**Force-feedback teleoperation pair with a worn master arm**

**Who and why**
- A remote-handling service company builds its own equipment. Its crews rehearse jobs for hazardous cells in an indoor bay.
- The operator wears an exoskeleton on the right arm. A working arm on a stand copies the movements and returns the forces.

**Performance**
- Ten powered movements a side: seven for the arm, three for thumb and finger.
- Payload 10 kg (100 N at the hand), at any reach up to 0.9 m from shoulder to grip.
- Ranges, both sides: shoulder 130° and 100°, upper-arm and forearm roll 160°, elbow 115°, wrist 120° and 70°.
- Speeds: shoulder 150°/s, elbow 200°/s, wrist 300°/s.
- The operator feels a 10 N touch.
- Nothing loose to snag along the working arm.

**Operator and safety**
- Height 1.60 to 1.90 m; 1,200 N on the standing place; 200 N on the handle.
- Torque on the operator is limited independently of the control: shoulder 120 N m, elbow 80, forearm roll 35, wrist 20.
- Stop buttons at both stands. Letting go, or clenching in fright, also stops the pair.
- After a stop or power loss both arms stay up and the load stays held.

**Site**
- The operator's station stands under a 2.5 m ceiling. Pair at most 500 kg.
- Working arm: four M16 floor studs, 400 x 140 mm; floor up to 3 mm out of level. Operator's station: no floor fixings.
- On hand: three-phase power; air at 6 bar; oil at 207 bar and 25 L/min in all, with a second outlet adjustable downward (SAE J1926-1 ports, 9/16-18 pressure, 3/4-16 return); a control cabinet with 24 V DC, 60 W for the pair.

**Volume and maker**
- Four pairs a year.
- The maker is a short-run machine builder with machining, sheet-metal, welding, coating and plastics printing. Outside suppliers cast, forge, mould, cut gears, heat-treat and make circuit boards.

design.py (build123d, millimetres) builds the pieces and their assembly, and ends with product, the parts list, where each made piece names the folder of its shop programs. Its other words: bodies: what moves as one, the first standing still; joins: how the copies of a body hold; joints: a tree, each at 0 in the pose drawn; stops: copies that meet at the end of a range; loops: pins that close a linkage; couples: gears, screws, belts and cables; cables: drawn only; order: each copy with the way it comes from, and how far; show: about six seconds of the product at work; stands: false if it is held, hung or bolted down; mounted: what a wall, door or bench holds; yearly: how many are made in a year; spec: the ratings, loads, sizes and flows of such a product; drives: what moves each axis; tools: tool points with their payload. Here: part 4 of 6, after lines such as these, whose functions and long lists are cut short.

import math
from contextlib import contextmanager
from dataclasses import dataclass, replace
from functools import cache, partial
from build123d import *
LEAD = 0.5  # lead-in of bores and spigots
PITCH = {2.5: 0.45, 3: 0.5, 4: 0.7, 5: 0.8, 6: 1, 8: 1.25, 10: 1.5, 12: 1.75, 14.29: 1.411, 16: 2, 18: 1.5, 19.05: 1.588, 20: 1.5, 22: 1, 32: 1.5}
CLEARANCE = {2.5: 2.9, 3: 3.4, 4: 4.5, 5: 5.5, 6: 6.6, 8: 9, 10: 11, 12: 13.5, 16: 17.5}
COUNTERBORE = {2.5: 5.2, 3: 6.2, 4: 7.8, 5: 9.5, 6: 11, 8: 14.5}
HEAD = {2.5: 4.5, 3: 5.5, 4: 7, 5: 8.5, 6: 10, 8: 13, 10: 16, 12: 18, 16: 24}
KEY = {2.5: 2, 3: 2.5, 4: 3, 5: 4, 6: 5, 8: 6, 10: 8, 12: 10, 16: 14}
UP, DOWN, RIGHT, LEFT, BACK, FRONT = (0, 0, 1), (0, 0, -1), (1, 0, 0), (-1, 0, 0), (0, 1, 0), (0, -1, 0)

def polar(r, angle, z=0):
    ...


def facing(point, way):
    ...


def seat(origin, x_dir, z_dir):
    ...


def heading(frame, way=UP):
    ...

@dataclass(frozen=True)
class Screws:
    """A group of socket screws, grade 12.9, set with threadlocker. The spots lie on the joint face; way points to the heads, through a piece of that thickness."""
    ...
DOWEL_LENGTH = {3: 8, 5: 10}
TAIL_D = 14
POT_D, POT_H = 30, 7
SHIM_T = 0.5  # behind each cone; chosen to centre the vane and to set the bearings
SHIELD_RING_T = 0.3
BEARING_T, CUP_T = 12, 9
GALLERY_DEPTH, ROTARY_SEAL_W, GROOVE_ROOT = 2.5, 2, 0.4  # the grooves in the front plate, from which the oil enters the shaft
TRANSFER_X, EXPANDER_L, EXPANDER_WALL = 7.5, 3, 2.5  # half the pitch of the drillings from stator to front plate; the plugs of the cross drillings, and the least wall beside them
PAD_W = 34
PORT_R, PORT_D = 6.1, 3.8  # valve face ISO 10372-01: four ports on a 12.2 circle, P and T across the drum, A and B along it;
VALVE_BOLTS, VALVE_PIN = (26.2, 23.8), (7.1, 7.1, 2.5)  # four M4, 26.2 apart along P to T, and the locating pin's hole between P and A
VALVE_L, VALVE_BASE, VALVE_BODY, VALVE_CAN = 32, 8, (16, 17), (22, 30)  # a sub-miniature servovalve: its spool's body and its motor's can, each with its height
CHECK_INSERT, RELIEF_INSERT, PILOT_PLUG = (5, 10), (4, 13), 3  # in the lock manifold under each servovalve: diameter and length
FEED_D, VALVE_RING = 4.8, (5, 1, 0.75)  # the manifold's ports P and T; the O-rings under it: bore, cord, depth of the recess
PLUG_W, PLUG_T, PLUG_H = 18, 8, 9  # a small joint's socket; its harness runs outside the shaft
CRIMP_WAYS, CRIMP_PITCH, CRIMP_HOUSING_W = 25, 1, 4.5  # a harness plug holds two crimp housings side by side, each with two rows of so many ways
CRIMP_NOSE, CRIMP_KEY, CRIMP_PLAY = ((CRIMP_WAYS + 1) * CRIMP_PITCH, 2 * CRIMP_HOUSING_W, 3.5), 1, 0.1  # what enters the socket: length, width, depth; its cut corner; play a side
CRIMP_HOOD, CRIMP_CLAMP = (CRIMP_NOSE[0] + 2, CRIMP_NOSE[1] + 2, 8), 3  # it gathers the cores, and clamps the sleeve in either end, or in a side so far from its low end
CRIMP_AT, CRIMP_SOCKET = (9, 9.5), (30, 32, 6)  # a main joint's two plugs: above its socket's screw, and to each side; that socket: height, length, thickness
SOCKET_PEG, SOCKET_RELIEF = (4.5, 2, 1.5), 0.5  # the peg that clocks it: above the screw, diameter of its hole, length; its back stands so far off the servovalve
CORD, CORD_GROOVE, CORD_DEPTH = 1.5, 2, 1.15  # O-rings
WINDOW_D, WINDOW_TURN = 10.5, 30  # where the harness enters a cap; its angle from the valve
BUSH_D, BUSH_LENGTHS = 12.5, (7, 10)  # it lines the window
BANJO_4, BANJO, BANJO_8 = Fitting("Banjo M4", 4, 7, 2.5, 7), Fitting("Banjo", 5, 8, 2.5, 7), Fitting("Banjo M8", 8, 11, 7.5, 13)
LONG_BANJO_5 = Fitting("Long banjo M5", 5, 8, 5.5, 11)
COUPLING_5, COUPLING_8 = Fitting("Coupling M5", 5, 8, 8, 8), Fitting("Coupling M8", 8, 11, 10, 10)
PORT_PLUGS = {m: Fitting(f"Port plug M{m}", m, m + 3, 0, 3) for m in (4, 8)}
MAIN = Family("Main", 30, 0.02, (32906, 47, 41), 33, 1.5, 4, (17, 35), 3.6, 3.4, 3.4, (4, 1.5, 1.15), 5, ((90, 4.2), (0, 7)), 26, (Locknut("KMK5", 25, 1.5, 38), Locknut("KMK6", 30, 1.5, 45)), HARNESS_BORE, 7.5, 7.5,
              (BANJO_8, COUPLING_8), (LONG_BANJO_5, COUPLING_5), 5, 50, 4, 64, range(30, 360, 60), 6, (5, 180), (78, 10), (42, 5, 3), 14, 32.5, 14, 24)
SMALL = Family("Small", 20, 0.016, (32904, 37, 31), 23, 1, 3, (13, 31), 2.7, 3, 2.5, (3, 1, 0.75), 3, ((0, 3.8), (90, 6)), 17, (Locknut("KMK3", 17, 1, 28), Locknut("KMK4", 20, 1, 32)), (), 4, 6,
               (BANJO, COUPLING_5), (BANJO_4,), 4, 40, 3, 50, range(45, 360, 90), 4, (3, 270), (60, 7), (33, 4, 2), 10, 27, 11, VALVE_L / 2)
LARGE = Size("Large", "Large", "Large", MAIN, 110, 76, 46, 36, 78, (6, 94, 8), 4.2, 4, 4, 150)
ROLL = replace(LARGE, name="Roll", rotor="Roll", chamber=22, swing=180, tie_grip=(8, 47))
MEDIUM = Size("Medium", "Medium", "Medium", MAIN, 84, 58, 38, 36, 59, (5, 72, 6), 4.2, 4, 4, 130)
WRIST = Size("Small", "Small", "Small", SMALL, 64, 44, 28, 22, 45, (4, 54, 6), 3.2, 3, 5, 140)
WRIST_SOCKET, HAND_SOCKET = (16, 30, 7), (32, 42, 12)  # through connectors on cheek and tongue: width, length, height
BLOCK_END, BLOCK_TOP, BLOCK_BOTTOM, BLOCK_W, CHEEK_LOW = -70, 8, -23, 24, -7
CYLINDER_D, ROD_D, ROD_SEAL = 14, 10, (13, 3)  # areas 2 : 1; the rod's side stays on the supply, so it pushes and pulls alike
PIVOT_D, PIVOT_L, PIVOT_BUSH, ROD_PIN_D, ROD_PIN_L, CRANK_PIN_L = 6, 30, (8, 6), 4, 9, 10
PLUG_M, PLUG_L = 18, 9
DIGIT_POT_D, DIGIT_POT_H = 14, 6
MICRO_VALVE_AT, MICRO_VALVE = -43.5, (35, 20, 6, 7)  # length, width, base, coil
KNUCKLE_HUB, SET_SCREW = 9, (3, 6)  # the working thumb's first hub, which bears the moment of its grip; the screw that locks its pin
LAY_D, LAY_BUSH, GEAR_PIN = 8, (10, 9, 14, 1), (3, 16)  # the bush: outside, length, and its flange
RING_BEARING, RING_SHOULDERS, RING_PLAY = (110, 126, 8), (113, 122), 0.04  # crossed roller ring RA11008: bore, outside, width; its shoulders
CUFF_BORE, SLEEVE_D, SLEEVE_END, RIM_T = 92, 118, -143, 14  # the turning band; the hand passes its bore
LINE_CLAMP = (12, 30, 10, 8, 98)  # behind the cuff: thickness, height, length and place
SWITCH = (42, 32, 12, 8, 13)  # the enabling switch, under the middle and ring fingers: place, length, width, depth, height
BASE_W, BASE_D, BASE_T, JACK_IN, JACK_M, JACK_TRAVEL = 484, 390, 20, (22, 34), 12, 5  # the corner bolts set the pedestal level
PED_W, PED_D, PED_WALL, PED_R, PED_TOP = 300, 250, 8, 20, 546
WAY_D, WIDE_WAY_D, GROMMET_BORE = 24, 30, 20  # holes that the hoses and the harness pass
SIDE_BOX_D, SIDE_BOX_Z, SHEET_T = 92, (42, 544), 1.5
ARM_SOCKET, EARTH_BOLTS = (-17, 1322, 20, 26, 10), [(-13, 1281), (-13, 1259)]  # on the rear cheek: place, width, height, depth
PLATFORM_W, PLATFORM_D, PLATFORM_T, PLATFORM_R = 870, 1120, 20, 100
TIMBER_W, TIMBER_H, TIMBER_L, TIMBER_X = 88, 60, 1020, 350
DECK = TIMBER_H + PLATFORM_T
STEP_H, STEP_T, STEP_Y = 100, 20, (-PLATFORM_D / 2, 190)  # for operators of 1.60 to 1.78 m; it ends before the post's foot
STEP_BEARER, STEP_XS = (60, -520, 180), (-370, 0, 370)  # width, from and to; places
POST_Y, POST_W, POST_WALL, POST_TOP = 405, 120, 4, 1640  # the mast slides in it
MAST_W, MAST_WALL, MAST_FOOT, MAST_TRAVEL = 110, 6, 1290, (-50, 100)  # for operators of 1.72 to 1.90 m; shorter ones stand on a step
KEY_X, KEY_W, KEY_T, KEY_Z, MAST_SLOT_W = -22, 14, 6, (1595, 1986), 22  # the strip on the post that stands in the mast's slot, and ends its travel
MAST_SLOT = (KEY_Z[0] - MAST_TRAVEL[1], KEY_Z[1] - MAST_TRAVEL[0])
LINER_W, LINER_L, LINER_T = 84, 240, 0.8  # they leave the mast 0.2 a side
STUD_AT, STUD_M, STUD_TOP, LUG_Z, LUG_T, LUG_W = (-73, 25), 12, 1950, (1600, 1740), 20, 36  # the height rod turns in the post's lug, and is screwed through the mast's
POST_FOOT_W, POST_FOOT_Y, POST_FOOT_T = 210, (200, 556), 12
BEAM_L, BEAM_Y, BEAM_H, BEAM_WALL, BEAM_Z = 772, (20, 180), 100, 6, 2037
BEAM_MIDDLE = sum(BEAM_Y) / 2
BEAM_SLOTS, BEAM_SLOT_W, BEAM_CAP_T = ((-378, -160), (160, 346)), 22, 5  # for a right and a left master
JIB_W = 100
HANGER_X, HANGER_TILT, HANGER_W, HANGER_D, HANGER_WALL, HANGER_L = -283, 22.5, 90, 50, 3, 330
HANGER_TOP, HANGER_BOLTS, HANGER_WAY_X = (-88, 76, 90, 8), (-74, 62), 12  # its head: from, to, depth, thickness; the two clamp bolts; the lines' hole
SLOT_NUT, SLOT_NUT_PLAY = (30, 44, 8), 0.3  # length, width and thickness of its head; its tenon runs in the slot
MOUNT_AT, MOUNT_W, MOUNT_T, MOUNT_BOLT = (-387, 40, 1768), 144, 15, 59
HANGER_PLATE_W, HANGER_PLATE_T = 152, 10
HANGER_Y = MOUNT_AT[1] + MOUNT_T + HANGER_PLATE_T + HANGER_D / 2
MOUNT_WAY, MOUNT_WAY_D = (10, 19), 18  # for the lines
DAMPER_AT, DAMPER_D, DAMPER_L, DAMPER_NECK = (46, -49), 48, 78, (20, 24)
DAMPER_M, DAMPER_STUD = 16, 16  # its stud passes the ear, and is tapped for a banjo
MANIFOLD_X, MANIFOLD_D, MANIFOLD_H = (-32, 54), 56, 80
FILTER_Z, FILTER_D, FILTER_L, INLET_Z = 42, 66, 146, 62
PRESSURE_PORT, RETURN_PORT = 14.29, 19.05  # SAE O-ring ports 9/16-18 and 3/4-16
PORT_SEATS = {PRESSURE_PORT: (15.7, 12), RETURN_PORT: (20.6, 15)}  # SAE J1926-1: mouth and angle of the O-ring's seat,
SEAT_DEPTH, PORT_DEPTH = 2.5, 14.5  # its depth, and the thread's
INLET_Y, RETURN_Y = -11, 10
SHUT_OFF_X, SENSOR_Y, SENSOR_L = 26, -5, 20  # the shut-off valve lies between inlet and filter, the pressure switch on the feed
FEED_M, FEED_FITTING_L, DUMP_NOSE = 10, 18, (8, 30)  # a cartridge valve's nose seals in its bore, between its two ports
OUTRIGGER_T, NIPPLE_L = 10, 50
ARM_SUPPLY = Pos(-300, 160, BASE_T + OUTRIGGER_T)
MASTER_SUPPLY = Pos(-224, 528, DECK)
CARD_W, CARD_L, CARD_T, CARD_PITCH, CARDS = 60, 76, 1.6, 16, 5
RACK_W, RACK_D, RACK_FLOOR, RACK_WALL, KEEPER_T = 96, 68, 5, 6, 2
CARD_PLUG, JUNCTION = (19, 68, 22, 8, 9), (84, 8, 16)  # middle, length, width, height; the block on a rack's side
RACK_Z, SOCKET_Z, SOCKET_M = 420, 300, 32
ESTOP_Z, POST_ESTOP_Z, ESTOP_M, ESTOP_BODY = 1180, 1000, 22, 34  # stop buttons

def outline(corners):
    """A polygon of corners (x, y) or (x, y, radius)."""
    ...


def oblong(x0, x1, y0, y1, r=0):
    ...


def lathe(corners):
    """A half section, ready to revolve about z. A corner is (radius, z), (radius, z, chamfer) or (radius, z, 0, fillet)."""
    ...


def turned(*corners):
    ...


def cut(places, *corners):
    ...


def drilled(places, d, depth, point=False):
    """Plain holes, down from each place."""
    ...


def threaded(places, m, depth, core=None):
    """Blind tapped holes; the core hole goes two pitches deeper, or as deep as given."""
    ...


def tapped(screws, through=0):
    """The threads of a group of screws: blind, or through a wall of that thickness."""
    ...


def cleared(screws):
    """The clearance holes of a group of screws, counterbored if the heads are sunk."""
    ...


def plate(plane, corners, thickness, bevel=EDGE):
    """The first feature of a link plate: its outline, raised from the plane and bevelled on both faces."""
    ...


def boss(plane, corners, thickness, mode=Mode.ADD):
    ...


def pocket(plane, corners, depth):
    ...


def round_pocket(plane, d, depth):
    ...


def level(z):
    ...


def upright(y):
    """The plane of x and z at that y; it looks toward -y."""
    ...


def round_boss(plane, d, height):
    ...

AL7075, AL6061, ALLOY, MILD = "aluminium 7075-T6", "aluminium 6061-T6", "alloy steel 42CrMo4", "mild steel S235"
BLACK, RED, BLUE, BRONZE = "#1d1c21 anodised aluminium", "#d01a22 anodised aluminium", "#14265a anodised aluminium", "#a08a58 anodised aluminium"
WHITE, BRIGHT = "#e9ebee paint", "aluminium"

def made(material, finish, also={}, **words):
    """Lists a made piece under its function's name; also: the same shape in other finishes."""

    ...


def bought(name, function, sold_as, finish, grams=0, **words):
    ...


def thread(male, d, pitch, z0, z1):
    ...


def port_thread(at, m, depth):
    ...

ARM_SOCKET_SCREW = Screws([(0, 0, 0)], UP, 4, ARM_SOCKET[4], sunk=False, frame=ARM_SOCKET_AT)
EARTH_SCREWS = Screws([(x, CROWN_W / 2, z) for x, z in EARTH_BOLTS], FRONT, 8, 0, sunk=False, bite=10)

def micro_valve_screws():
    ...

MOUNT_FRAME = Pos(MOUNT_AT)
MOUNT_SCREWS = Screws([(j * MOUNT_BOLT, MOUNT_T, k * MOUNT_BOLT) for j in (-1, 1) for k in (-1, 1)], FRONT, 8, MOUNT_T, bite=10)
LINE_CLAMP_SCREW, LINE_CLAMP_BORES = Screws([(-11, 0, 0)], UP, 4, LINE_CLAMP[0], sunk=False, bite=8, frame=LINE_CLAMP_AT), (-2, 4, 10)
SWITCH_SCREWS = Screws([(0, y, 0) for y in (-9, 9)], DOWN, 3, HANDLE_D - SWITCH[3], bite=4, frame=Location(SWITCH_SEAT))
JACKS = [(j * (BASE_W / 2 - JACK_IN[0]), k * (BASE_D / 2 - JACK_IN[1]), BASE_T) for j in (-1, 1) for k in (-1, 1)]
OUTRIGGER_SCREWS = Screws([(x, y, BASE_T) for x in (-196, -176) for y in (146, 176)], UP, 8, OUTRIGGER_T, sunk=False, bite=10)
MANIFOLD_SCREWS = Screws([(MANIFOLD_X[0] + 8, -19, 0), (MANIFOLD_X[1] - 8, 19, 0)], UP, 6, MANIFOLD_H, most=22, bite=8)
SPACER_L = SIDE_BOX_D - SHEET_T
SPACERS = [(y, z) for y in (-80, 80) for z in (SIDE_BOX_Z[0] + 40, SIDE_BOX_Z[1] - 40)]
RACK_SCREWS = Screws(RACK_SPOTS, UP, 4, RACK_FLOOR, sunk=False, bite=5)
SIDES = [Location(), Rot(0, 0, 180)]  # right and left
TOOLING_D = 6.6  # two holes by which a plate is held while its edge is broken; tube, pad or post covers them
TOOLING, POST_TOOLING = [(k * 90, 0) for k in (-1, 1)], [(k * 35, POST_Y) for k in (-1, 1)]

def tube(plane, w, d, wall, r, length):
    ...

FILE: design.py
@made("steel DC01", "black paint")
def make_side_box():
    """A folded pan; its outer face is z = 0, x lies across and y up."""
    half, (low, high), t = PED_D / 2, SIDE_BOX_Z, SHEET_T
    corner = 2 * t + 1
    with BuildPart() as part:
        with BuildSketch(level(-t)):
            add(outline(oblong(2 * t - half, half - 2 * t, low + 2 * t, high - 2 * t)))
        extrude(amount=t)
        for plane, a, b, start, length in ((Plane.XZ, -half, half, -high + corner, high - low - 2 * corner), (Plane.YZ, low, high, corner - half, 2 * (half - corner))):
            for edge, way in ((a, 1), (b, -1)):
                boss(plane.offset(start), [(edge + way * 2 * t, 0), (edge, 0, 2 * t), (edge, -SIDE_BOX_D), (edge + way * t, -SIDE_BOX_D), (edge + way * t, -t, t), (edge + way * 2 * t, -t)], length)
        drilled([Pos(y, z, 0) for y, z in SPACERS], CLEARANCE[5], t)
    return part.part


@made(MILD, "black paint")
def make_outrigger():
    x, y = ARM_SUPPLY.position.X, ARM_SUPPLY.position.Y
    with BuildPart() as part:
        plate(level(BASE_T), oblong(x + MANIFOLD_X[0], -164, y - 28, y + 30, 5), OUTRIGGER_T, 0)
        cleared(OUTRIGGER_SCREWS)
        drilled([Pos(JACKS[1]) * Pos(0, 0, OUTRIGGER_T)], WAY_D, OUTRIGGER_T)  # round a corner bolt's head
        tapped(replace(MANIFOLD_SCREWS, frame=ARM_SUPPLY), OUTRIGGER_T)
    return part.part


FILTER_AT = facing((0, -MANIFOLD_D / 2, FILTER_Z), FRONT)
INLET_AT = facing((MANIFOLD_X[1], INLET_Y, INLET_Z), RIGHT)
RETURN_AT = facing((MANIFOLD_X[0], RETURN_Y, INLET_Z), LEFT)
SHUT_OFF_AT, DUMP_AT = (Pos(x, RETURN_Y, MANIFOLD_H) for x in (SHUT_OFF_X, 0))
CROSSING_AT = facing((SHUT_OFF_X, MANIFOLD_D / 2, INLET_Z), BACK)  # the plugged drilling from the inlet to the shut-off valve
SENSOR_AT = facing((MANIFOLD_X[0], SENSOR_Y, FILTER_Z), LEFT)
OUTLETS = [facing((x, MANIFOLD_D / 2, z), BACK) for x, z in ((0, FILTER_Z), (-11, INLET_Z))]
MANIFOLD_PORTS = [(FILTER_AT, 20, 14), (INLET_AT, PRESSURE_PORT, PORT_DEPTH), (RETURN_AT, RETURN_PORT, PORT_DEPTH), (SHUT_OFF_AT, 12, 14), (DUMP_AT, 12, 14)]


@made(AL7075, BLACK, threads=[port_thread(*port) for port in MANIFOLD_PORTS])
def make_supply_manifold():
    """The oil passes shut-off valve and filter to the feed; the dump valve leads from the feed to the return."""
    (x0, x1), d, h = MANIFOLD_X, MANIFOLD_D, MANIFOLD_H
    with BuildPart() as part:
        plate(level(0), oblong(x0, x1, -d / 2, d / 2, 3), h, 0)
        for at, m, depth in MANIFOLD_PORTS:
            threaded([at], m, depth)
            if m in PORT_SEATS:
                mouth, angle = PORT_SEATS[m]
                cut([at], (0, 0), (mouth / 2, 0), (mouth / 2 - SEAT_DEPTH * math.tan(math.radians(angle)), -SEAT_DEPTH), (0, -SEAT_DEPTH))
        drilled([INLET_AT], 6, x1 - SHUT_OFF_X, point=True)
        threaded([CROSSING_AT], 8, PORT_PLUGS[8].tapped, d / 2 - INLET_Y + 1)
        drilled([RETURN_AT], 6, -x0, point=True)
        drilled([SHUT_OFF_AT, DUMP_AT], DUMP_NOSE[0], h - FILTER_Z + 3, point=True)  # inlet or return lies beside a valve's nose, and its other port under it
        drilled([facing((SHUT_OFF_X, -d / 2, FILTER_Z), FRONT)], 5, d / 2 + RETURN_Y, point=True)  # into the filter's bowl
        threaded([SENSOR_AT], FEED_M, FEED_M + 2.5)
        drilled([SENSOR_AT], 4, -x0, point=True)
        threaded(OUTLETS[:1], FEED_M, FEED_M + 2.5, d - 16)
        threaded(OUTLETS[1:], FEED_M, FEED_M + 2.5, d / 2 - RETURN_Y + 1)
        drilled([facing(spot, DOWN) for spot in MANIFOLD_SCREWS.spots], CLEARANCE[6], MANIFOLD_SCREWS.grip + 1, point=True)
        drilled([Pos(x, y, h) for x, y, _ in MANIFOLD_SCREWS.spots], COUNTERBORE[6], h - MANIFOLD_SCREWS.grip)
    return part.part


# ================================================================ master's stand, in its frame

POST_SCREWS = Screws([(k * (POST_FOOT_W / 2 - 19), y, DECK) for k in (-1, 1) for y in (POST_FOOT_Y[0] + 22, sum(POST_FOOT_Y) / 2, POST_FOOT_Y[1] - 22)], UP, 12, POST_FOOT_T, sunk=False)
BEAM_TOP, POST_WAY_Z = BEAM_Z + BEAM_H, 170
HANGER_SCREWS = Screws([(HANGER_X + x, HANGER_Y, BEAM_Z) for x in HANGER_BOLTS], DOWN, 10, HANGER_TOP[3], sunk=False, bite=12)
HANGER = Pos(HANGER_X, HANGER_Y, BEAM_Z - HANGER_TOP[3]) * Rot(0, HANGER_TILT, 0)
BEAM_END = Pos(0, BEAM_MIDDLE, BEAM_Z + BEAM_H / 2)
CAP_SCREWS = Screws([(k * ((BEAM_Y[1] - BEAM_Y[0]) - BEAM_WALL) / 2, 0, 0) for k in (-1, 1)], DOWN, 3, BEAM_CAP_T, sunk=False, bite=5)
BEAM_RACK = seat((BEAM_L / 2, 0, 0), BACK, LEFT)  # its junction block lies on top, clear of the slot nuts
STEP_SCREWS = Screws([(x, y, DECK) for x in STEP_XS for y in (-440, 120)], UP, 8, STEP_H)  # through board and bearers


@made(MILD, "#a9abb3 paint")
def make_platform():
    with BuildPart() as part:
        plate(level(TIMBER_H), oblong(-PLATFORM_W / 2, PLATFORM_W / 2, -PLATFORM_D / 2, PLATFORM_D / 2, PLATFORM_R), PLATFORM_T, 0)
        tapped(POST_SCREWS, PLATFORM_T)
        tapped(STEP_SCREWS, PLATFORM_T)
        drilled([Pos(x, y, DECK) for x, y in POST_TOOLING], TOOLING_D, PLATFORM_T)
        tapped(replace(MANIFOLD_SCREWS, frame=MASTER_SUPPLY), PLATFORM_T)
    return part.part


@made("oak", "walnut")
def make_timber():
    with BuildPart() as part:
        Box(TIMBER_W, TIMBER_L, TIMBER_H, align=(Align.CENTER, Align.CENTER, Align.MIN))
    return part.part


@made("oak", "walnut")
def make_step_bearer():
    width, start, end = STEP_BEARER
    with BuildPart() as part:
        boss(level(DECK), oblong(-width / 2, width / 2, start, end), STEP_H - STEP_T)
        cleared(replace(STEP_SCREWS, spots=STEP_SCREWS.spots[2:4]))
    return part.part


@made("oak", "walnut")
def make_step_board():
    """It is flush with the platform's front and sides, so that no ledge is left there; behind it, beside the post, the platform lies 100 mm lower."""
    half, (start, end) = PLATFORM_W / 2, STEP_Y
    with BuildPart() as part:
        plate(level(DECK + STEP_H - STEP_T), [(-half, start, PLATFORM_R), (half, start, PLATFORM_R), (half, end, 4), (-half, end, 4)], STEP_T, 2)
        cleared(STEP_SCREWS)
    return part.part


@made(MILD, WHITE)
def make_post_foot():
    with BuildPart() as part:
        plate(level(DECK), oblong(-POST_FOOT_W / 2, POST_FOOT_W / 2, *POST_FOOT_Y, 10), POST_FOOT_T, 0)
        cleared(POST_SCREWS)
        drilled([Pos(x, y, DECK + POST_FOOT_T) for x, y in POST_TOOLING], TOOLING_D, POST_FOOT_T)
    return part.part


KEY_SCREWS = Screws([(KEY_X, POST_WALL - POST_W / 2, KEY_Z[0] + z) for z in (10, 34)], FRONT, 6, POST_WALL, sunk=False, bite=KEY_T)


@made("phosphor bronze", "bronze")
def make_mast_liner():
    """It lies on the post's front wall, and is notched for the key."""
    half, low, notch = LINER_W / 2, POST_TOP - LINER_L, (KEY_X - KEY_W / 2 - 1, KEY_X + KEY_W / 2 + 1, KEY_Z[0] - 1, POST_TOP + 3)
    face = upright(POST_WALL + LINER_T - POST_W / 2)
    with BuildPart() as part:
        boss(face, oblong(-half, half, low, POST_TOP, 3), LINER_T)
        pocket(face, oblong(*notch, 1), LINER_T)
    return part.part


@made("stainless steel 304", "#77756e steel")
def make_mast_key():
    with BuildPart() as part:
        boss(upright(POST_WALL + KEY_T - POST_W / 2), oblong(KEY_X - KEY_W / 2, KEY_X + KEY_W / 2, *KEY_Z, 1), KEY_T)
        tapped(KEY_SCREWS, KEY_T)
    return part.part


POST_SOCKET, POST_STOP = facing((0, POST_W / 2, SOCKET_Z), BACK), facing((0, -POST_W / 2, POST_ESTOP_Z), FRONT)


@made(MILD, WHITE, threads=[port_thread(POST_SOCKET, SOCKET_M, POST_WALL), port_thread(POST_STOP, ESTOP_M, POST_WALL)])
def make_post():
    with BuildPart() as part:
        tube(level(DECK + POST_FOOT_T), POST_W, POST_W, POST_WALL, 2 * POST_WALL, POST_TOP - DECK - POST_FOOT_T)
        cleared(KEY_SCREWS)
        drilled([facing((0, POST_W / 2, POST_WAY_Z), BACK)], WAY_D, POST_WALL)
        drilled([POST_SOCKET], SOCKET_M, POST_WALL)
        drilled([POST_STOP], ESTOP_M, POST_WALL)
    return part.part


def lug(tube_w, z, hole):
    x, y = STUD_AT
    with BuildPart() as part:
        plate(level(z), [(-tube_w / 2, y + LUG_W / 2), (x - 16, y + LUG_W / 2, 12), (x - 16, y - LUG_W / 2, 12), (-tube_w / 2, y - LUG_W / 2)], LUG_T, 0)
        drilled([Pos(x, y, z + LUG_T)], hole, LUG_T)
    return part.part


@made(MILD, WHITE)
def make_post_lug():
    return lug(POST_W, LUG_Z[0], STUD_M + 0.2)


@made(MILD, WHITE)
def make_mast_lug():
    return lug(MAST_W, LUG_Z[1], STUD_M)


@made(MILD, WHITE)
def make_mast():
    with BuildPart() as part:
        tube(level(MAST_FOOT), MAST_W, MAST_W, MAST_WALL, 2 * MAST_WALL, BEAM_TOP - MAST_FOOT)
        pocket(upright(MAST_WALL - MAST_W / 2), oblong(KEY_X - MAST_SLOT_W / 2, KEY_X + MAST_SLOT_W / 2, *MAST_SLOT, 4.2), MAST_WALL)
        drilled([facing((0, -MAST_W / 2, BEAM_Z + BEAM_H / 2), FRONT)], WAY_D, MAST_WALL)
    return part.part


@made(MILD, WHITE)
def make_mast_cap():
    with BuildPart() as part:
        plate(level(BEAM_TOP), oblong(-MAST_W / 2, MAST_W / 2, -MAST_W / 2, MAST_W / 2, 2 * MAST_WALL), 3, 0)
    return part.part


JIB_L, JIB_H = POST_Y - MAST_W / 2 - BEAM_Y[1], BEAM_H - 10


@made(MILD, WHITE)
def make_jib():
    with BuildPart() as part:
        tube(level(0), JIB_W - 10, JIB_H - 10, POST_WALL, 2 * POST_WALL, JIB_L)
    return part.part


@made(MILD, WHITE)
def make_beam():
    """It lies along x, about its middle."""
    depth = BEAM_Y[1] - BEAM_Y[0]
    with BuildPart() as part:
        tube(Plane.YZ.offset(-BEAM_L / 2), depth, BEAM_H, BEAM_WALL, 2 * BEAM_WALL, BEAM_L)
        for x0, x1 in BEAM_SLOTS:
            pocket(level(-BEAM_H / 2), oblong(x0, x1, HANGER_Y - BEAM_MIDDLE - BEAM_SLOT_W / 2, HANGER_Y - BEAM_MIDDLE + BEAM_SLOT_W / 2, BEAM_SLOT_W / 2), BEAM_WALL)
        drilled([facing((0, depth / 2, 0), BACK)], WAY_D, BEAM_WALL)
        for side in SIDES:
            tapped(replace(CAP_SCREWS, frame=side * BEAM_RACK))
    return part.part


@made(MILD, WHITE)
def make_beam_cap():
    half = (BEAM_Y[1] - BEAM_Y[0]) / 2
    with BuildPart() as part:
        plate(level(-BEAM_CAP_T), oblong(-half - 2, half + 2, -BEAM_H / 2, BEAM_H / 2, 8), BEAM_CAP_T, 0)
        cleared(CAP_SCREWS)
        tapped(RACK_SCREWS, BEAM_CAP_T)
    return part.part


@made(MILD, WHITE)
def make_hanger_head():
    start, end, depth, t = HANGER_TOP
    with BuildPart() as part:
        plate(level(BEAM_Z - t), oblong(HANGER_X + start, HANGER_X + end, HANGER_Y - depth / 2, HANGER_Y + depth / 2, 6), t, 0)
        cleared(HANGER_SCREWS)
        drilled([Pos(HANGER_X + HANGER_WAY_X, HANGER_Y, BEAM_Z)], WIDE_WAY_D, t)
    return part.part


@made("steel C45", "blackened steel")
def make_slot_nut():
    """Its head lies on the beam's floor, which is z = 0."""
    (length, width, t), r, tenon = SLOT_NUT, (BEAM_SLOT_W - SLOT_NUT_PLAY) / 2, BEAM_WALL - 0.5
    with BuildPart() as part:
        boss(level(0), oblong(-length / 2, length / 2, -width / 2, width / 2, 3), t)
        boss(level(-tenon), oblong(-length / 2, length / 2, -r, r, r), tenon)
        drilled([Pos(0, 0, t)], HANGER_SCREWS.m, t + tenon)
    return part.part


@made(MILD, WHITE)
def make_hanger():
    with BuildPart() as part:
        tube(level(-HANGER_L), HANGER_W, HANGER_D, HANGER_WALL, 2 * HANGER_WALL, HANGER_L + HANGER_W)
        split(bisect_by=Plane(Rot(0, -HANGER_TILT, 0)), keep=Keep.BOTTOM)
        split(bisect_by=Plane(Pos(0, 0, 30 - HANGER_L) * Rot(0, -HANGER_TILT, 0)), keep=Keep.TOP)
        drilled([HANGER.inverse() * MOUNT_FRAME * facing((MOUNT_WAY[0], MOUNT_T + HANGER_PLATE_T, MOUNT_WAY[1]), FRONT)], WAY_D, HANGER_WALL)
    return part.part


@made(MILD, WHITE)
def make_hanger_plate():
    half = HANGER_PLATE_W / 2
    with BuildPart() as part:
        plate(upright(MOUNT_T + HANGER_PLATE_T), oblong(4 - half, half + 4, -half - 4, half - 4, 4), HANGER_PLATE_T, 0)
        tapped(MOUNT_SCREWS, HANGER_PLATE_T)
        drilled([facing((MOUNT_WAY[0], MOUNT_T, MOUNT_WAY[1]), FRONT)], WAY_D, HANGER_PLATE_T)
        drilled([facing((half - 0.5, MOUNT_T, z), FRONT) for z in (14, -44)], 4.2, HANGER_PLATE_T)
    return part.part


# ================================================================ servo cards

RACK_H = RACK_FLOOR + CARD_L + 0.3
CARD_XS = [(k - (CARDS - 1) / 2) * CARD_PITCH - 4 for k in range(CARDS)]
JUNCTION_Y, JUNCTION_Z = (RACK_D + JUNCTION[1]) / 2, RACK_H - 16
KEEPER_SPOTS = [(k * (RACK_W / 2 - 5), RACK_D / 2 - 4, RACK_H) for k in (-1, 1)]


@made("PA12", "black plastic")
def make_card_rack():
    w, d = RACK_W / 2, RACK_D / 2
    with BuildPart() as part:
        boss(level(0), oblong(-w, w, -d, d, 2), RACK_H)
        pocket(level(RACK_FLOOR), oblong(-w, w, RACK_WALL - d, d - RACK_WALL), RACK_H)
        with Locations(*KEEPER_SPOTS):
            Cylinder(3.5, RACK_H - RACK_FLOOR, align=(Align.CENTER, Align.CENTER, Align.MAX))
        for x in CARD_XS:
            pocket(level(RACK_FLOOR), oblong(x - 0.3, x + CARD_T + 0.3, -CARD_W / 2 - 0.3, CARD_W / 2 + 0.3), RACK_H)
        cleared(RACK_SCREWS)
        drilled([Pos(p) for p in KEEPER_SPOTS], 2.3, 10)
    return part.part


@made("aluminium 5052-H32", BRIGHT)
def make_card_keeper():
    with BuildPart() as part:
        plate(level(RACK_H), oblong(-RACK_W / 2, RACK_W / 2, RACK_D / 2 - 9, RACK_D / 2 + 1, 2), KEEPER_T, 0)
        drilled([Pos(x, y, z + KEEPER_T) for x, y, z in KEEPER_SPOTS], CLEARANCE[3], KEEPER_T)
    return part.part


@made("FR4", "green")
def make_servo_card():
    with BuildPart() as part:
        plate(level(0), oblong(0, CARD_W, 0, CARD_L, 1), CARD_T, 0)
    return part.part


# ================================================================ bought parts


def sleeve(bore, outside, z0, z1):
    return turned((bore / 2, z0), (outside / 2, z0), (outside / 2, z1), (bore / 2, z1))


def lip_seal(bore, outside, width, top=0.9, corner=0):
    """Its two lips are drawn into the shaft and the seat by their squeeze; with top over 1, its face into the hub too. corner: room for the shaft's fillet."""
    r, rim, squeeze = bore / 2, outside / 2, 0.04 * (outside - bore)
    return turned((r + 0.2, 0), (rim, 0), (rim + squeeze, 0.5 * width), (rim, top * width), (r + corner, top * width), (r - squeeze, 0.5 * width))


def cord(d, length):
    """A straight length of O-ring cord."""
    return turned(*oblong(0, d / 2, -length / 2, length / 2))


def bearing_ring(f, cup):
    """A taper roller bearing's cup, or its cone with the rollers; the cup's back is z = 0."""
    r, small, large = f.bearing[1] / 2, f.bearing[2] / 2, f.bearing[1] / 2 - 1.2
    if cup:
        return turned((small, 0), (r, 0, 0.3), (r, CUP_T, 0.3), (large, CUP_T))
    return turned((f.journal / 2, 0, 0.3), (small - 0.03, 0), (large - 0.03, CUP_T), (f.journal / 2 + 4, BEARING_T), (f.journal / 2, BEARING_T, 0.3))


def shield_ring(f):
    r, lip = f.bearing[1] / 2 - 0.4, CUP_T - BEARING_T + 0.04
    return turned((f.journal / 2, 0), (r - 0.3, 0), (r - 0.3, lip), (r, lip), (r, SHIELD_RING_T), (f.journal / 2, SHIELD_RING_T))


def key_socket(plane, across, depth):
    with BuildSketch(plane) as hexagon:
        RegularPolygon(across / 2, 6, major_radius=False)
    extrude(hexagon.sketch, depth, dir=plane.z_dir, mode=Mode.SUBTRACT)


def locknut(n):
    r = n.outside / 2
    with BuildPart() as part:
        revolve(lathe([(n.d / 2, 0), (r, 0, 1), (r, n.height, 1), (n.d / 2, n.height)]), Axis.Z)
        with PolarLocations(r, 4):
            Box(4, 4 if n.d < 25 else 5, 2 * n.height, mode=Mode.SUBTRACT)
        grub = Plane(polar(r, 45, n.height - 3), z_dir=polar(-1, 45))
        round_pocket(grub, 4, 1)
        key_socket(grub, 2, 3)
    return part.part


def nutted(corners, hexagons, bore=0):
    """A turned fitting with hexagons (across flats, from, to)."""
    with BuildPart() as part:
        revolve(lathe(corners), Axis.Z)
        for across, z0, z1 in hexagons:
            with BuildSketch(level(z0)):
                RegularPolygon(across / 2, 6, major_radius=False)
                if bore:
                    Circle(bore / 2, mode=Mode.SUBTRACT)
            extrude(amount=z1 - z0)
    return part.part


def socket_screw(m, length):
    with BuildPart() as part:
        revolve(lathe([(0, -length), (m / 2, -length, m / 10), (m / 2, 0), (HEAD[m] / 2, 0), (HEAD[m] / 2, m, m / 10), (0, m)]), Axis.Z)
        with BuildSketch(level(m)):
            RegularPolygon(KEY[m] / 2, 6, major_radius=False)
        extrude(amount=-0.55 * m, mode=Mode.SUBTRACT)
    return part.part


def set_screw(m, length):
    with BuildPart() as part:
        revolve(lathe([(0, -length), (m / 2, -length, m / 6), (m / 2, 0), (0, 0)]), Axis.Z)
        key_socket(level(-2), m / 2, 2)
    return part.part


def fitting(f):
    """A coupling has a hexagon; banjos and plugs have a socket, so that they need no room beside them."""
    neck, stud = f.height - 4, [(0, -f.stud), (f.m / 2, -f.stud), (f.m / 2, 0), (f.d / 2, 0)]
    if f.straight:
        return nutted([*stud, (f.d / 2, neck), (0, neck)], [(f.d - 1, neck, f.height)])
    with BuildPart() as part:
        revolve(lathe([*stud, (f.d / 2, f.height, LEAD), (0, f.height)]), Axis.Z)
        key_socket(level(f.height - 2.2), KEY[f.m], 2.2)
    return part.part


def dowel_pin(d, length):
    return turned((0, 0), (d / 2, 0, d / 10), (d / 2, length, d / 10), (0, length))


def o_ring(bore, section=CORD):
    with BuildPart() as part:
        Torus((bore + section) / 2, section / 2)
    return part.part


def servovalve():
    """Its port face is z = 0, and carries the O-rings and the locating pin."""
    width, height = VALVE_BODY
    with BuildPart() as part:
        boss(level(0), oblong(-PAD_W / 2, PAD_W / 2, -VALVE_L / 2, VALVE_L / 2, 1.5), VALVE_BASE)
        boss(level(VALVE_BASE), oblong(-PAD_W / 2, PAD_W / 2, -width / 2, width / 2, 1.5), height - VALVE_BASE)
        round_boss(level(0), *VALVE_CAN)
        chamfer(faces().sort_by(Axis.Z)[-1].edges(), 1.5)
        round_boss(Plane(VALVE_PIN[:2], z_dir=DOWN), VALVE_PIN[2] - 0.2, 2)
        drilled([Pos(x, y, VALVE_BASE) for x, y, _ in LARGE.valve_screws().spots], CLEARANCE[4], VALVE_BASE)
        drilled([facing(polar(PORT_R, a), DOWN) for a in range(0, 360, 90)], PORT_D, 3)
    return part.part


def valve_insert(d, length):
    return turned((0, -length), (d / 2, -length, 0.3), (d / 2, 0), (d / 4, 0), (d / 4, -0.3), (0, -0.3))


def socket_screw_of(s, side):
    return Screws([(0, 0, 0)], UP, 3, CRIMP_SOCKET[2] if s.family.bores else PLUG_T, sunk=False, bite=4, frame=s.socket(side))


def crimp_seat(k):
    """Where one of its two plugs stands on a main joint's socket."""
    return Pos(CRIMP_AT[0], k * CRIMP_AT[1], CRIMP_SOCKET[2])


def crimp_outline(play=0):
    x, y = (size / 2 + play for size in CRIMP_NOSE[:2])
    return [(-x, -y), (x, -y), (x, y - CRIMP_KEY), (x - CRIMP_KEY, y), (-x, y)]


def joint_socket():
    """Its foot lies on the lock manifold at z = 0, and x points away from the drum. The leads of potentiometer and servovalve plug into its edge."""
    (height, length, thickness), (peg_x, peg_d, peg_l) = CRIMP_SOCKET, SOCKET_PEG
    low, high = CRIMP_AT[0] - height / 2, CRIMP_AT[0] + height / 2
    with BuildPart() as part:
        boss(level(0), oblong(low, high, -length / 2, length / 2, 1), thickness)
        pocket(level(0), oblong(MAIN.lock / 2 - SOCKET_RELIEF, high, -length / 2, length / 2), SOCKET_RELIEF)
        for k in (-1, 1):
            pocket(Plane(crimp_seat(k)).offset(-CRIMP_NOSE[2]), crimp_outline(CRIMP_PLAY), CRIMP_NOSE[2])
        round_boss(Plane((peg_x, 0), z_dir=DOWN), peg_d - 0.1, peg_l)
        chamfer(faces().sort_by(Axis.Z)[0].edges(), LEAD)
        drilled([Pos(0, 0, thickness)], CLEARANCE[3], thickness)
    return part.part


def harness_plug():
    """Its hood stands on z = 0, and its keyed nose looks down."""
    length, width, height = CRIMP_HOOD
    with BuildPart() as part:
        boss(level(0), oblong(-length / 2, length / 2, -width / 2, width / 2, 1), height)
        boss(level(-CRIMP_NOSE[2]), crimp_outline(), CRIMP_NOSE[2])
        chamfer(faces().sort_by(Axis.Z)[0].edges(), LEAD)
    return part.part


def plug_block(width, length, height, m):
    """A socket with its plugs in, held by one screw; each plug has a key."""
    with BuildPart() as part:
        boss(level(0), oblong(-width / 2, width / 2, -length / 2, length / 2, 1), height)
        for k in (-1, 1):
            pocket(level(height - 1), oblong(width / 2 - 2, width / 2, k * length / 3 - 1, k * length / 3 + 1), 1)
        drilled([Pos(0, 0, height)], CLEARANCE[m], height)
    return part.part


MICRO_SOCKET = (MICRO_VALVE_AT - 14.5, BLOCK_TOP + MICRO_VALVE[2] + 3, 7)  # its mouth


def micro_valve():
    length, width, base, coil = MICRO_VALVE
    x, y, z = MICRO_SOCKET
    with BuildPart() as part:
        boss(upright(BLOCK_TOP + base), oblong(MICRO_VALVE_AT - length / 2, MICRO_VALVE_AT + length / 2, -width / 2, width / 2, 1), base)
        boss(upright(BLOCK_TOP + base + coil), oblong(MICRO_VALVE_AT - 11, MICRO_VALVE_AT + 12, -4.5, 4.5, 3), coil)
        boss(upright(y + 3), oblong(x - 3, x + 3, -z, z, 0.5), 6)
        cleared(micro_valve_screws())
    return part.part


GAUGE_T = 0.6


def gauge():
    with BuildPart() as part:
        Box(3, 4, GAUGE_T, align=(Align.CENTER, Align.CENTER, Align.MIN))
    return part.part


def enabling_switch():
    _, length, width, _, height = SWITCH
    with BuildPart() as part:
        boss(level(0), oblong(0.1 - width / 2, width / 2 - 0.1, 0.1 - length / 2, length / 2 - 0.1, 4), height)
        fillet(faces().sort_by(Axis.Z)[-1].edges(), 2)
        drilled([facing(spot, DOWN) for spot in SWITCH_SCREWS.spots], SWITCH_SCREWS.m, 5)
    return part.part


def card_connector():
    x, y, length, width, height = CARD_PLUG
    with BuildPart() as part:
        boss(level(CARD_T), oblong(x - length / 2, x + length / 2, y - width / 2, y + width / 2), height)
    return part.part


def junction_block():
    length, width, height = JUNCTION
    with BuildPart() as part:
        boss(level(JUNCTION_Z - height), oblong(-length / 2, length / 2, -RACK_D / 2 - width, -RACK_D / 2), height)
    return part.part


def roller_ring(outer):
    """A crossed roller bearing's outer ring, or its inner one with the rollers."""
    bore, outside, width = RING_BEARING
    middle = (bore + outside) / 4
    r0, r1 = (middle + 0.03, outside / 2) if outer else (bore / 2, middle)
    return turned((r0, 0, 0.3), (r1, 0, 0.3), (r1, width, 0.3), (r0, width, 0.3))


def line_clamp():
    thickness, height, length, *_ = LINE_CLAMP
    with BuildPart() as part:
        boss(level(0), oblong(-height / 2, height / 2, -length / 2, length / 2, 1), thickness)
        drilled([facing((x, length / 2, thickness / 2 + 1), BACK) for x in LINE_CLAMP_BORES], 5, length)
        cleared(replace(LINE_CLAMP_SCREW, frame=Location()))
    return part.part


def holes_of(screws, depth):
    return [port_thread(at, screws.m, depth) for at in screws.places]


def ball_valve():
    with BuildPart() as part:
        add(nutted([(0, -10), (PRESSURE_PORT / 2, -10), (PRESSURE_PORT / 2, 0), (9, 0), (9, 62), (0, 62)], [(22, 0, 8), (22, 44, 54)]))
        boss(level(8), oblong(-14, 14, -14, 14, 2), 36)
        with Locations(facing((0, 14, 26), BACK)):
            Cylinder(3.5, 27, align=(Align.CENTER, Align.CENTER, Align.MIN))
    return part.part

def cartridge_valve():
    """Nose, neck, thread, coil and position switch."""
    d, length = DUMP_NOSE
    return nutted([(0, -length), (d / 2 - 0.02, -length, LEAD), (d / 2 - 0.02, -23), (3, -23), (3, -11), (6, -11), (6, 0), (8, 0), (8, 6), (11, 6), (11, 24, 1), (6, 24), (6, 32, 1), (0, 32)], [(19, 0, 5)])


LEVER_OUTLINE = oblong(-6, 6, -84, 34, 4)


def valve_lever():
    with BuildPart() as part:
        boss(upright(40), LEVER_OUTLINE, 4)
        drilled([facing((0, 40, 26), BACK)], 7, 4)
    return part.part


def valve_knob():
    with BuildPart() as part:
        with Locations((0, 38, -80)):
            Sphere(9)
        pocket(upright(39.98), LEVER_OUTLINE, 3.96)
    return part.part


STEEL = "stainless steel"
for _f, _grams in ((MAIN, (24, 48)), (SMALL, (18, 38))):
    _bearing = f"taper roller bearing {_f.bearing[0]}, {_f.journal} x {_f.bearing[1]} x {BEARING_T}, greased"
    bought(f"{_f.name} bearing cup", lambda f=_f: bearing_ring(f, True), _bearing, "ground steel", _grams[0], material="bearing steel")
    bought(f"{_f.name} bearing cone", lambda f=_f: bearing_ring(f, False), _bearing, "ground steel", _grams[1], material="bearing steel")
    bought(f"{_f.name} bearing shim", lambda f=_f: sleeve(f.journal + 0.1, f.journal + 7, -SHIM_T, 0), f"shim washer {_f.journal} x {_f.journal + 7}, 0.3 to 0.7 in steps of 0.02", "ground steel",
           round(_f.journal / 21, 1), material="spring steel")
    bought(f"{_f.name} bearing shield", lambda f=_f: shield_ring(f), f"sheet-steel sealing ring for bearing {_f.bearing[0]}", "zinc steel", round(_f.journal / 10), material="steel DC01")
    bought(f"{_f.name} rotary seal", lambda f=_f: turned(*oblong(f.land / 2 - 0.15, f.land / 2 + GALLERY_DEPTH + 0.15, 0.1, ROTARY_SEAL_W - 0.1, 0.4)),
           f"rotary union seal {_f.land} x {_f.land + 2 * GALLERY_DEPTH:.0f} x {ROTARY_SEAL_W}, NBR with PTFE face, 300 bar", "black rubber", 0.7, material="rubber NBR")
    bought(f"{_f.name} port ring", lambda f=_f: o_ring(*f.face_ring[:2]), f"ORING {_f.face_ring[0]}x{_f.face_ring[1]}", "black rubber", material="rubber NBR")
    bought(f"Expander {_f.expander}", lambda f=_f: turned((0, -EXPANDER_L), (f.expander / 2, -EXPANDER_L, 0.2), (f.expander / 2, 0), (f.expander / 4, 0), (f.expander / 4, -0.3), (0, -0.3)),
           f"pin expansion plug for drillings, {_f.expander} x {EXPANDER_L}, 400 bar", "aluminium", 0.1, material="aluminium")
    for _n in _f.nuts:
        bought(f"Locknut {_n.name}", lambda n=_n: locknut(n), f"slotted bearing locknut {_n.name} with locking insert and grub screw, M{_n.d}x{_n.pitch}", "blackened steel", round(0.0056 * (_n.outside**2 - _n.d**2) * _n.height),
               threads=[thread(False, _n.d, _n.pitch, 0, _n.height)])
for _s in (LARGE, MEDIUM, WRIST):
    bought(f"{_s.name} shaft seal", lambda s=_s: lip_seal(s.family.land, s.hub, s.family.seal, 1.1, s.family.fillet),
           f"shaft and shoulder seal {_s.family.land} x {_s.hub} x {_s.family.seal}, NBR with PTFE faces, 300 bar", "black rubber", 2, material="rubber NBR")
for _s in (LARGE, ROLL):
    bought(f"Stop seal {_s.chamber}", lambda n=_s.chamber + 0.6: cord(CORD, n), f"O-ring cord {CORD}, NBR 90, cut to {_s.chamber + 0.6}", "black rubber", 0.1, material="rubber NBR")
PISTON_RING = round(CYLINDER_D - 2 * CORD_DEPTH, 1)
for _name, _d in (*((f"O-ring {s.ring}", s.ring) for s in (LARGE, MEDIUM, WRIST)), ("Piston seal", PISTON_RING)):
    bought(_name, lambda d=_d: o_ring(d), f"ORING {_d}x{CORD}", "black rubber", material="rubber NBR")
POT, DIGIT_POT = "hollow-shaft potentiometer 30 mm, bore 14, 5k conductive plastic, 340 deg", "hollow-shaft potentiometer 14 mm, bore 6, 5k conductive plastic"
bought("Potentiometer case", lambda: sleeve(18.1, POT_D, 0, POT_H), POT, "black plastic", 7)
bought("Potentiometer rotor", lambda: sleeve(TAIL_D - 0.04, 18, 0, POT_H), POT, "white plastic", 1)
bought("Digit potentiometer case", lambda: sleeve(8.1, DIGIT_POT_D, 0, DIGIT_POT_H), DIGIT_POT, "black plastic", 2)
bought("Digit potentiometer rotor", lambda: sleeve(PIVOT_D - 0.04, 8, 0.2, DIGIT_POT_H), DIGIT_POT, "white plastic", 0.3)
for _l in BUSH_LENGTHS:
    bought(f"Cable bush {_l}", lambda n=_l: sleeve(WINDOW_D, BUSH_D + 0.2, -n, 0), f"rubber grommet sleeve for a {BUSH_D} mm hole, {_l} long", "black rubber", 0.3, material="rubber NBR")
bought("Hose sleeve", lambda: sleeve(GROMMET_BORE + 2, WIDE_WAY_D + 0.4, -HANGER_TOP[3], 0), f"rubber grommet sleeve for a {WIDE_WAY_D} mm hole", "black rubber", 3, material="rubber NBR")
bought("Hanger sleeve", lambda: sleeve(GROMMET_BORE, WAY_D + 0.4, -HANGER_PLATE_T - HANGER_WALL, 0), f"rubber grommet sleeve for a {WAY_D} mm hole", "black rubber", 2, material="rubber NBR")
bought("Grommet", lambda: turned((GROMMET_BORE / 2, -PED_WALL - 1), (WAY_D / 2 + 0.2, -PED_WALL - 1, 0.8), (WAY_D / 2 + 0.2, 0), (15, 0), (15, 2, 1), (GROMMET_BORE / 2, 2, 1)),
       f"push-in rubber grommet for a {WAY_D} mm hole", "black rubber", 2, material="rubber NBR")
bought("Strain gauge", gauge, "foil strain gauge, shear bridge 350 ohm, potted against oil, with lead and keyed plug", "orange plastic", 0.02)
for _name, _flow in (("Servovalve", 7.5), ("Wrist servovalve", 2)):
    bought(_name, servovalve, f"sub-miniature two-stage servovalve (Moog E024 size), ISO 10372-01 face, 4-way, {_flow} L/min, 210 bar, coil 500 ohm 8 mA, with port seals and keyed plug", "#26262b steel", 92)
# The checks shut when the supply falls under 30 bar; the reliefs are bought set to each joint's "relief"
bought("Check insert", lambda: valve_insert(*CHECK_INSERT), "miniature press-in check valve, pilot operated, side ported, 5 x 10, 280 bar", STEEL, 1.2, material="stainless steel 303")
bought("Relief insert", lambda: valve_insert(*RELIEF_INSERT), "miniature press-in relief valve, side exit, 4 x 13, preset from 40 to 210 bar", STEEL, 1, material="stainless steel 303")
bought("Valve port ring", lambda: o_ring(*VALVE_RING[:2]), f"ORING {VALVE_RING[0]}x{VALVE_RING[1]}", "black rubber", material="rubber NBR")
bought("Micro servovalve", micro_valve, "micro servovalve 3-way, closed centre, 0.8 L/min, 210 bar, coil 500 ohm 8 mA, with port seals and keyed sockets", "#26262b steel", 28)
CRIMP_SET = f"keyed distribution socket with two coded latching crimp plugs, {4 * CRIMP_WAYS} ways each, {CRIMP_PITCH} mm pitch, gold-plated contacts for AWG 30 to 36, hoods with cable clamp, 50 V 0.5 A"
bought("Joint socket", joint_socket, CRIMP_SET, "black plastic", 7)
bought("Harness plug", harness_plug, CRIMP_SET, "black plastic", 3)
bought("Small joint socket", lambda: plug_block(PLUG_H, PLUG_W, PLUG_T, 3), "keyed micro distribution socket with latching plugs, 0.4 mm pitch, 50 V 0.3 A", "white plastic", 3)
for _name, _size in (("Wrist socket", WRIST_SOCKET), ("Hand socket", HAND_SOCKET)):
    bought(_name, lambda size=_size: plug_block(*size, 4), "keyed through connector with latching plugs, 40 ways, 50 V 0.5 A", "nickel", round(0.002 * math.prod(_size)))
bought("Arm socket", lambda: plug_block(*ARM_SOCKET[2:], ARM_SOCKET_SCREW.m), "keyed through connector with latching plugs, 100 ways, 50 V 0.5 A", "nickel", 14)
for _what, _fittings in (("socket-head banjo for tube or hose, single or double,", (BANJO_4, BANJO, BANJO_8, LONG_BANJO_5)), ("straight coupling for tube or hose", (COUPLING_5, COUPLING_8)),
                         ("socket screw plug", PORT_PLUGS.values())):
    for _f in _fittings:
        bought(_f.name, lambda f=_f: fitting(f), f"{_what} M{_f.m}, 400 bar, with O-ring {_f.m} x 1 in its seat", STEEL, round(0.005 * (_f.d**2 * _f.height + _f.m**2 * _f.stud), 1),
               threads=[thread(True, _f.m, PITCH[_f.m], 0, -_f.stud)])
bought("Feed fitting", lambda: nutted([(0, -FEED_M), (FEED_M / 2, -FEED_M), (FEED_M / 2, 0), (5.5, 0), (5.5, FEED_FITTING_L, 1), (0, FEED_FITTING_L)], [(14, 0, 6)]),
       "crimped hose end M10 for 4 mm bore, 400 bar, with bonded seal", "zinc steel", 18, threads=[thread(True, FEED_M, PITCH[FEED_M], 0, -FEED_M)])
bought("Rod seal", lambda: lip_seal(ROD_D, *ROD_SEAL), "rod seal 10 x 13 x 3, polyurethane", "blue plastic", 0.3, material="TPU")
bought("Cylinder plug", lambda: nutted([(0, -PLUG_L), (PLUG_M / 2, -PLUG_L, 0.8), (PLUG_M / 2, 0), (11, 0), (11, 1.5), (0, 1.5)], [(14, 1.5, 4)]),
       "screw plug M18x1.5 with bonded seal", STEEL, 22, threads=[thread(True, PLUG_M, PITCH[PLUG_M], 0, -PLUG_L)])
for _name, _d, _l in (("Rod pin", ROD_PIN_D, ROD_PIN_L), ("Crank pin", ROD_PIN_D, CRANK_PIN_L), ("Pivot pin", PIVOT_D, PIVOT_L)):
    bought(_name, lambda d=_d, n=_l: dowel_pin(d, n), f"hardened dowel pin {_d} x {_l}", "ground steel", round(0.0061 * _d**2 * _l, 1), material="bearing steel")
bought("Pivot bush", lambda: turned((PIVOT_D / 2 + 0.015, 0, 0.2), (PIVOT_BUSH[0] / 2 + 0.01, 0, 0.4), (PIVOT_BUSH[0] / 2 + 0.01, PIVOT_BUSH[1], 0.4), (PIVOT_D / 2 + 0.015, PIVOT_BUSH[1], 0.2)),
       "wrapped composite bush 6 x 8 x 6", "tin-plated steel", 1, material="mild steel strip with sintered bronze and PTFE lining")  # 5 kN each; the thumb's grip asks 2 as rated and 3.4 at stall
bought("Set screw", lambda: set_screw(*SET_SCREW), f"ISO4026 M{SET_SCREW[0]}x{SET_SCREW[1]}", "blackened steel")
for _d, _l in DOWEL_LENGTH.items():
    bought(f"Dowel {_d}x{_l}", lambda d=_d, n=_l: dowel_pin(d, n), f"ISO2338 {_d}x{_l}", "ground steel")
ROLLER_RING = "crossed roller bearing RA11008, {} x {} x {}, sealed and greased".format(*RING_BEARING)  # static moment 1.5 kN m; the handle's load asks 70 N m
for _name, _outer in (("Cuff bearing outer ring", True), ("Cuff bearing inner ring", False)):
    bought(_name, lambda outer=_outer: roller_ring(outer), ROLLER_RING, "ground steel", 90, material="bearing steel")
bought("Lay bush", lambda: turned((LAY_D / 2 + 0.02, -LAY_BUSH[1], 0.2), (LAY_BUSH[0] / 2 + 0.01, -LAY_BUSH[1], 0.4), (LAY_BUSH[0] / 2 + 0.01, 0), (LAY_BUSH[2] / 2, 0), (LAY_BUSH[2] / 2, LAY_BUSH[3]),
                                  (LAY_D / 2 + 0.02, LAY_BUSH[3], 0.2)), "flanged composite bush 8 x 10 x 10", "tin-plated steel", 2.5, material="mild steel strip with sintered bronze and PTFE lining")
bought("Gear pin", lambda: dowel_pin(*GEAR_PIN), "ISO2338 {}x{}".format(*GEAR_PIN), "ground steel")
bought("Line clamp", line_clamp, "polyamide clamp for three 5 mm lines", "black plastic", 3, material="PA6")
bought("Damper", lambda: turned((0, BANJO_8.tapped - DAMPER_STUD), (BANJO_8.m / 2, BANJO_8.tapped - DAMPER_STUD), (BANJO_8.m / 2, -DAMPER_STUD), (DAMPER_M / 2, -DAMPER_STUD, 1), (DAMPER_M / 2, 0),
                                (DAMPER_NECK[0] / 2, 0), (DAMPER_NECK[0] / 2, DAMPER_NECK[1]), (DAMPER_D / 2, DAMPER_NECK[1], 1), (DAMPER_D / 2, DAMPER_L, 2), (0, DAMPER_L)),
       f"diaphragm accumulator 0.04 L, 250 bar, with M{DAMPER_M} mounting stud and M{BANJO_8.m} oil port", "#3c3640 steel", 400,
       threads=[thread(True, DAMPER_M, PITCH[DAMPER_M], 0, -DAMPER_STUD), thread(False, BANJO_8.m, PITCH[BANJO_8.m], -DAMPER_STUD, BANJO_8.tapped - DAMPER_STUD)])
bought("Enable button", enabling_switch, "three-position enabling switch (off, on, off), two channels, 30 V 1 A", "black plastic", 8,
       threads=holes_of(replace(SWITCH_SCREWS, frame=Location()), 5))
bought("Cuff strap", lambda: sleeve(CUFF_BORE - 6, CUFF_BORE, SLEEVE_END - 36, SLEEVE_END + 4), "padded hook-and-loop cuff, 40 mm wide", "black fabric", 15, material="fabric", flexible=True)
bought("Pressure filter", lambda: turned((0, -11), (10, -11), (10, 0), (FILTER_D / 2, 0, 1), (FILTER_D / 2, 30),
                                         (FILTER_D / 2 - 2, 32), (FILTER_D / 2 - 2, FILTER_L, 5), (0, FILTER_L)),
       "screw-on pressure filter 3 micron, 25 L/min, 250 bar", "#45484c paint", 1100, threads=[thread(True, 20, PITCH[20], 0, -11)])
BALL_VALVE = "high-pressure ball valve, SAE O-ring stud 9/16-18, 350 bar, with lever"
bought("Ball valve", ball_valve, BALL_VALVE, "zinc steel", 260, threads=[thread(True, PRESSURE_PORT, PITCH[PRESSURE_PORT], 0, -10)])
bought("Valve lever", valve_lever, BALL_VALVE, "yellow paint", 40)
bought("Valve knob", valve_knob, BALL_VALVE, "#7a1f30 plastic", 4)
bought("Supply nipple", lambda: nutted([(0, -10), (PRESSURE_PORT / 2, -10), (PRESSURE_PORT / 2, 0), (10, 0), (10, NIPPLE_L), (PRESSURE_PORT / 2, NIPPLE_L),
                                         (PRESSURE_PORT / 2, NIPPLE_L - 12), (0, NIPPLE_L - 12)], [(22, 0, 10)]),
       f"extension nipple SAE O-ring 9/16-18 x {NIPPLE_L}, 350 bar", "zinc steel", 100,
       threads=[thread(True, PRESSURE_PORT, PITCH[PRESSURE_PORT], 0, -10), thread(False, PRESSURE_PORT, PITCH[PRESSURE_PORT], NIPPLE_L, NIPPLE_L - 12)])
RETURN_STUD = [(0, -10), (RETURN_PORT / 2, -10), (RETURN_PORT / 2, 0)]
bought("Return coupler", lambda: nutted([*RETURN_STUD, (10, 0), (10, 116, 1), (0, 116)], [(26, 0, 12), (27, 22, 42), (30, 52, 78), (27, 90, 112)]),
       "return check valve with quick coupler, SAE O-ring stud 3/4-16", "zinc steel", 380, threads=[thread(True, RETURN_PORT, PITCH[RETURN_PORT], 0, -10)])
bought("Return adapter", lambda: nutted([*RETURN_STUD, (10, 0), (10, 22, 1), (0, 22)], [(26, 0, 16)]),
       "hose adapter SAE O-ring 3/4-16 to JIC", "brass", 70, threads=[thread(True, RETURN_PORT, PITCH[RETURN_PORT], 0, -10)])
for _name, _rest in (("Shut-off valve", "closed"), ("Dump valve", "open")):
    bought(_name, cartridge_valve, f"solenoid cartridge poppet valve 2/2 normally {_rest}, with position switch, 25 L/min, 250 bar, 24 V 8 W, with nose and body seals", "black plastic", 125,
           threads=[thread(True, 12, PITCH[12], 0, -11)])
bought("Pressure switch", lambda: nutted([(0, -FEED_M), (FEED_M / 2, -FEED_M), (FEED_M / 2, 0), (6.5, 0), (6.5, 8), (8, 8), (8, SENSOR_L, 1), (0, SENSOR_L)], [(14, 0, 8)]),
       "pressure switch M10, closed under 10 bar, 350 bar, 30 V 1 A, with bonded seal", "zinc steel", 40, threads=[thread(True, FEED_M, PITCH[FEED_M], 0, -FEED_M)])
bought("Cabinet socket", lambda: nutted([(0, -14), (SOCKET_M / 2, -14), (SOCKET_M / 2, 0), (17, 0), (17, 22, 1), (15, 22), (15, 10), (0, 10)], [(36, 0, 5)]),
       f"circular connector, 85 pins, keyed, panel thread M{SOCKET_M}, 63 V 3 A", "nickel", 100, threads=[thread(True, SOCKET_M, PITCH[SOCKET_M], 0, -14)])
ESTOP = "emergency stop button 22 mm, 40 mm head, twist release, 2 NC, 24 V 6 A"
bought("Stop button", lambda: turned((0, -ESTOP_BODY), (10, -ESTOP_BODY), (10, -14), (ESTOP_M / 2, -14), (ESTOP_M / 2, 0), (15, 0), (15, 12), (20, 18), (20, 30, 4), (0, 30)),
       ESTOP, "red plastic", 45, threads=[thread(True, ESTOP_M, 1, 0, -14)])
STUD_L, STUD_NUT = STUD_TOP - LUG_Z[0] + 30, (18, 10.8)
bought("Mast stud", lambda: turned((0, -STUD_L), (STUD_M / 2, -STUD_L, 1), (STUD_M / 2, 0, 1), (0, 0)), f"ROD M{STUD_M}x{STUD_L}", "blackened steel")
bought("Stud nut", lambda: nutted(oblong(STUD_M / 2, STUD_NUT[0] / 2 - 0.5, 0, STUD_NUT[1]), [(STUD_NUT[0], 0, STUD_NUT[1])], STUD_M), f"ISO4032 M{STUD_M}", "zinc steel")
bought("Hanger bolt", lambda: nutted([(0, -HANGER_SCREWS.length), (5, -HANGER_SCREWS.length, 0.6), (5, 0), (0, 0)], [(16, 0, 6.4)]), f"ISO4017 M10x{HANGER_SCREWS.length}", "zinc steel")
bought("Earth bolt", lambda: socket_screw(EARTH_SCREWS.m, EARTH_SCREWS.length), f"ISO4762 M{EARTH_SCREWS.m}x{EARTH_SCREWS.length}", STEEL)
bought("Box spacer", lambda: nutted([(0, -7), (2.5, -7), (2.5, 0), (3.5, 0), (3.5, SPACER_L), (2.5, SPACER_L), (2.5, SPACER_L - 10), (0, SPACER_L - 10)], [(8, 0, SPACER_L)], 5.5),
       "hexagon standoff M5, male to female, 90.5 long", "zinc steel", 36, threads=[thread(True, 5, PITCH[5], 0, -7), thread(False, 5, PITCH[5], SPACER_L, SPACER_L - 10)])
for _l in (9.5, 19):
    bought(f"Tapping screw {_l}", lambda n=_l: turned((0, -n), (1.45, -n, 0.9), (1.45, 0), (2.8, 0), (2.8, 2.2, 0.9), (0, 2.2)), f"TAPPING 2.9x{_l}", "zinc steel")
bought("Card connector", card_connector, "keyed header with latching plug, 2 x 9 ways, 2 mm pitch, 100 V 2 A", "white plastic", 2)
bought("Junction block", junction_block, "pluggable distribution block, 2 x 50 ways, 63 V 2 A, self-adhesive", "grey plastic", 18)


# ================================================================ where each copy stands, on which body, and when it goes in

PLACES, BODIES, FRAMES, STATIONS = {}, {"frame": []}, {}, {}
JOINS, JOINTS, STOPS, LOOPS, COUPLES, DRIVES, CABLES, MOUNTED = [], [], [], [], [], [], [], []
STEPS = [[]]


def fit(piece, at, body, way=UP, travel=150, **words):
    """Places the next copy of a piece. It comes from way, in its own frame; without a way it is only placed."""
    PLACES.setdefault(piece, []).append(at)
    copy = f"{piece}-{len(PLACES[piece])}"
    BODIES.setdefault(body, []).append(copy)
    if way:
        put([copy], at, way, travel, **words)
    return copy


def put(copies, frame, way=UP, travel=150, **words):
    """A step of the order. way may be a list of straight moves, from the place outward."""
    moves = {"path": [heading(frame, move) for move in way]} if isinstance(way, list) else {"from": heading(frame, way), "travel": travel}
    STEPS[-1].append({"put": copies, **(moves if any("put" in step for step in STEPS[-1]) and not words else words)})


def fit_all(piece, places, body, travel):
    """Copies that go in side by side, all along the z of the first."""
    copies = [fit(piece, at, body, None) for at in places]
    put(copies, places[0], UP, travel)
    return copies


@contextmanager
def group(name, frame, way=UP, travel=200):
    STEPS.append([])
    yield
    steps = STEPS.pop()
    STEPS[-1].append({"group": name, "steps": steps})
    put([f"@{name}"], frame, way, travel)


def join(a, b, how):
    JOINS.append([a, b, how])
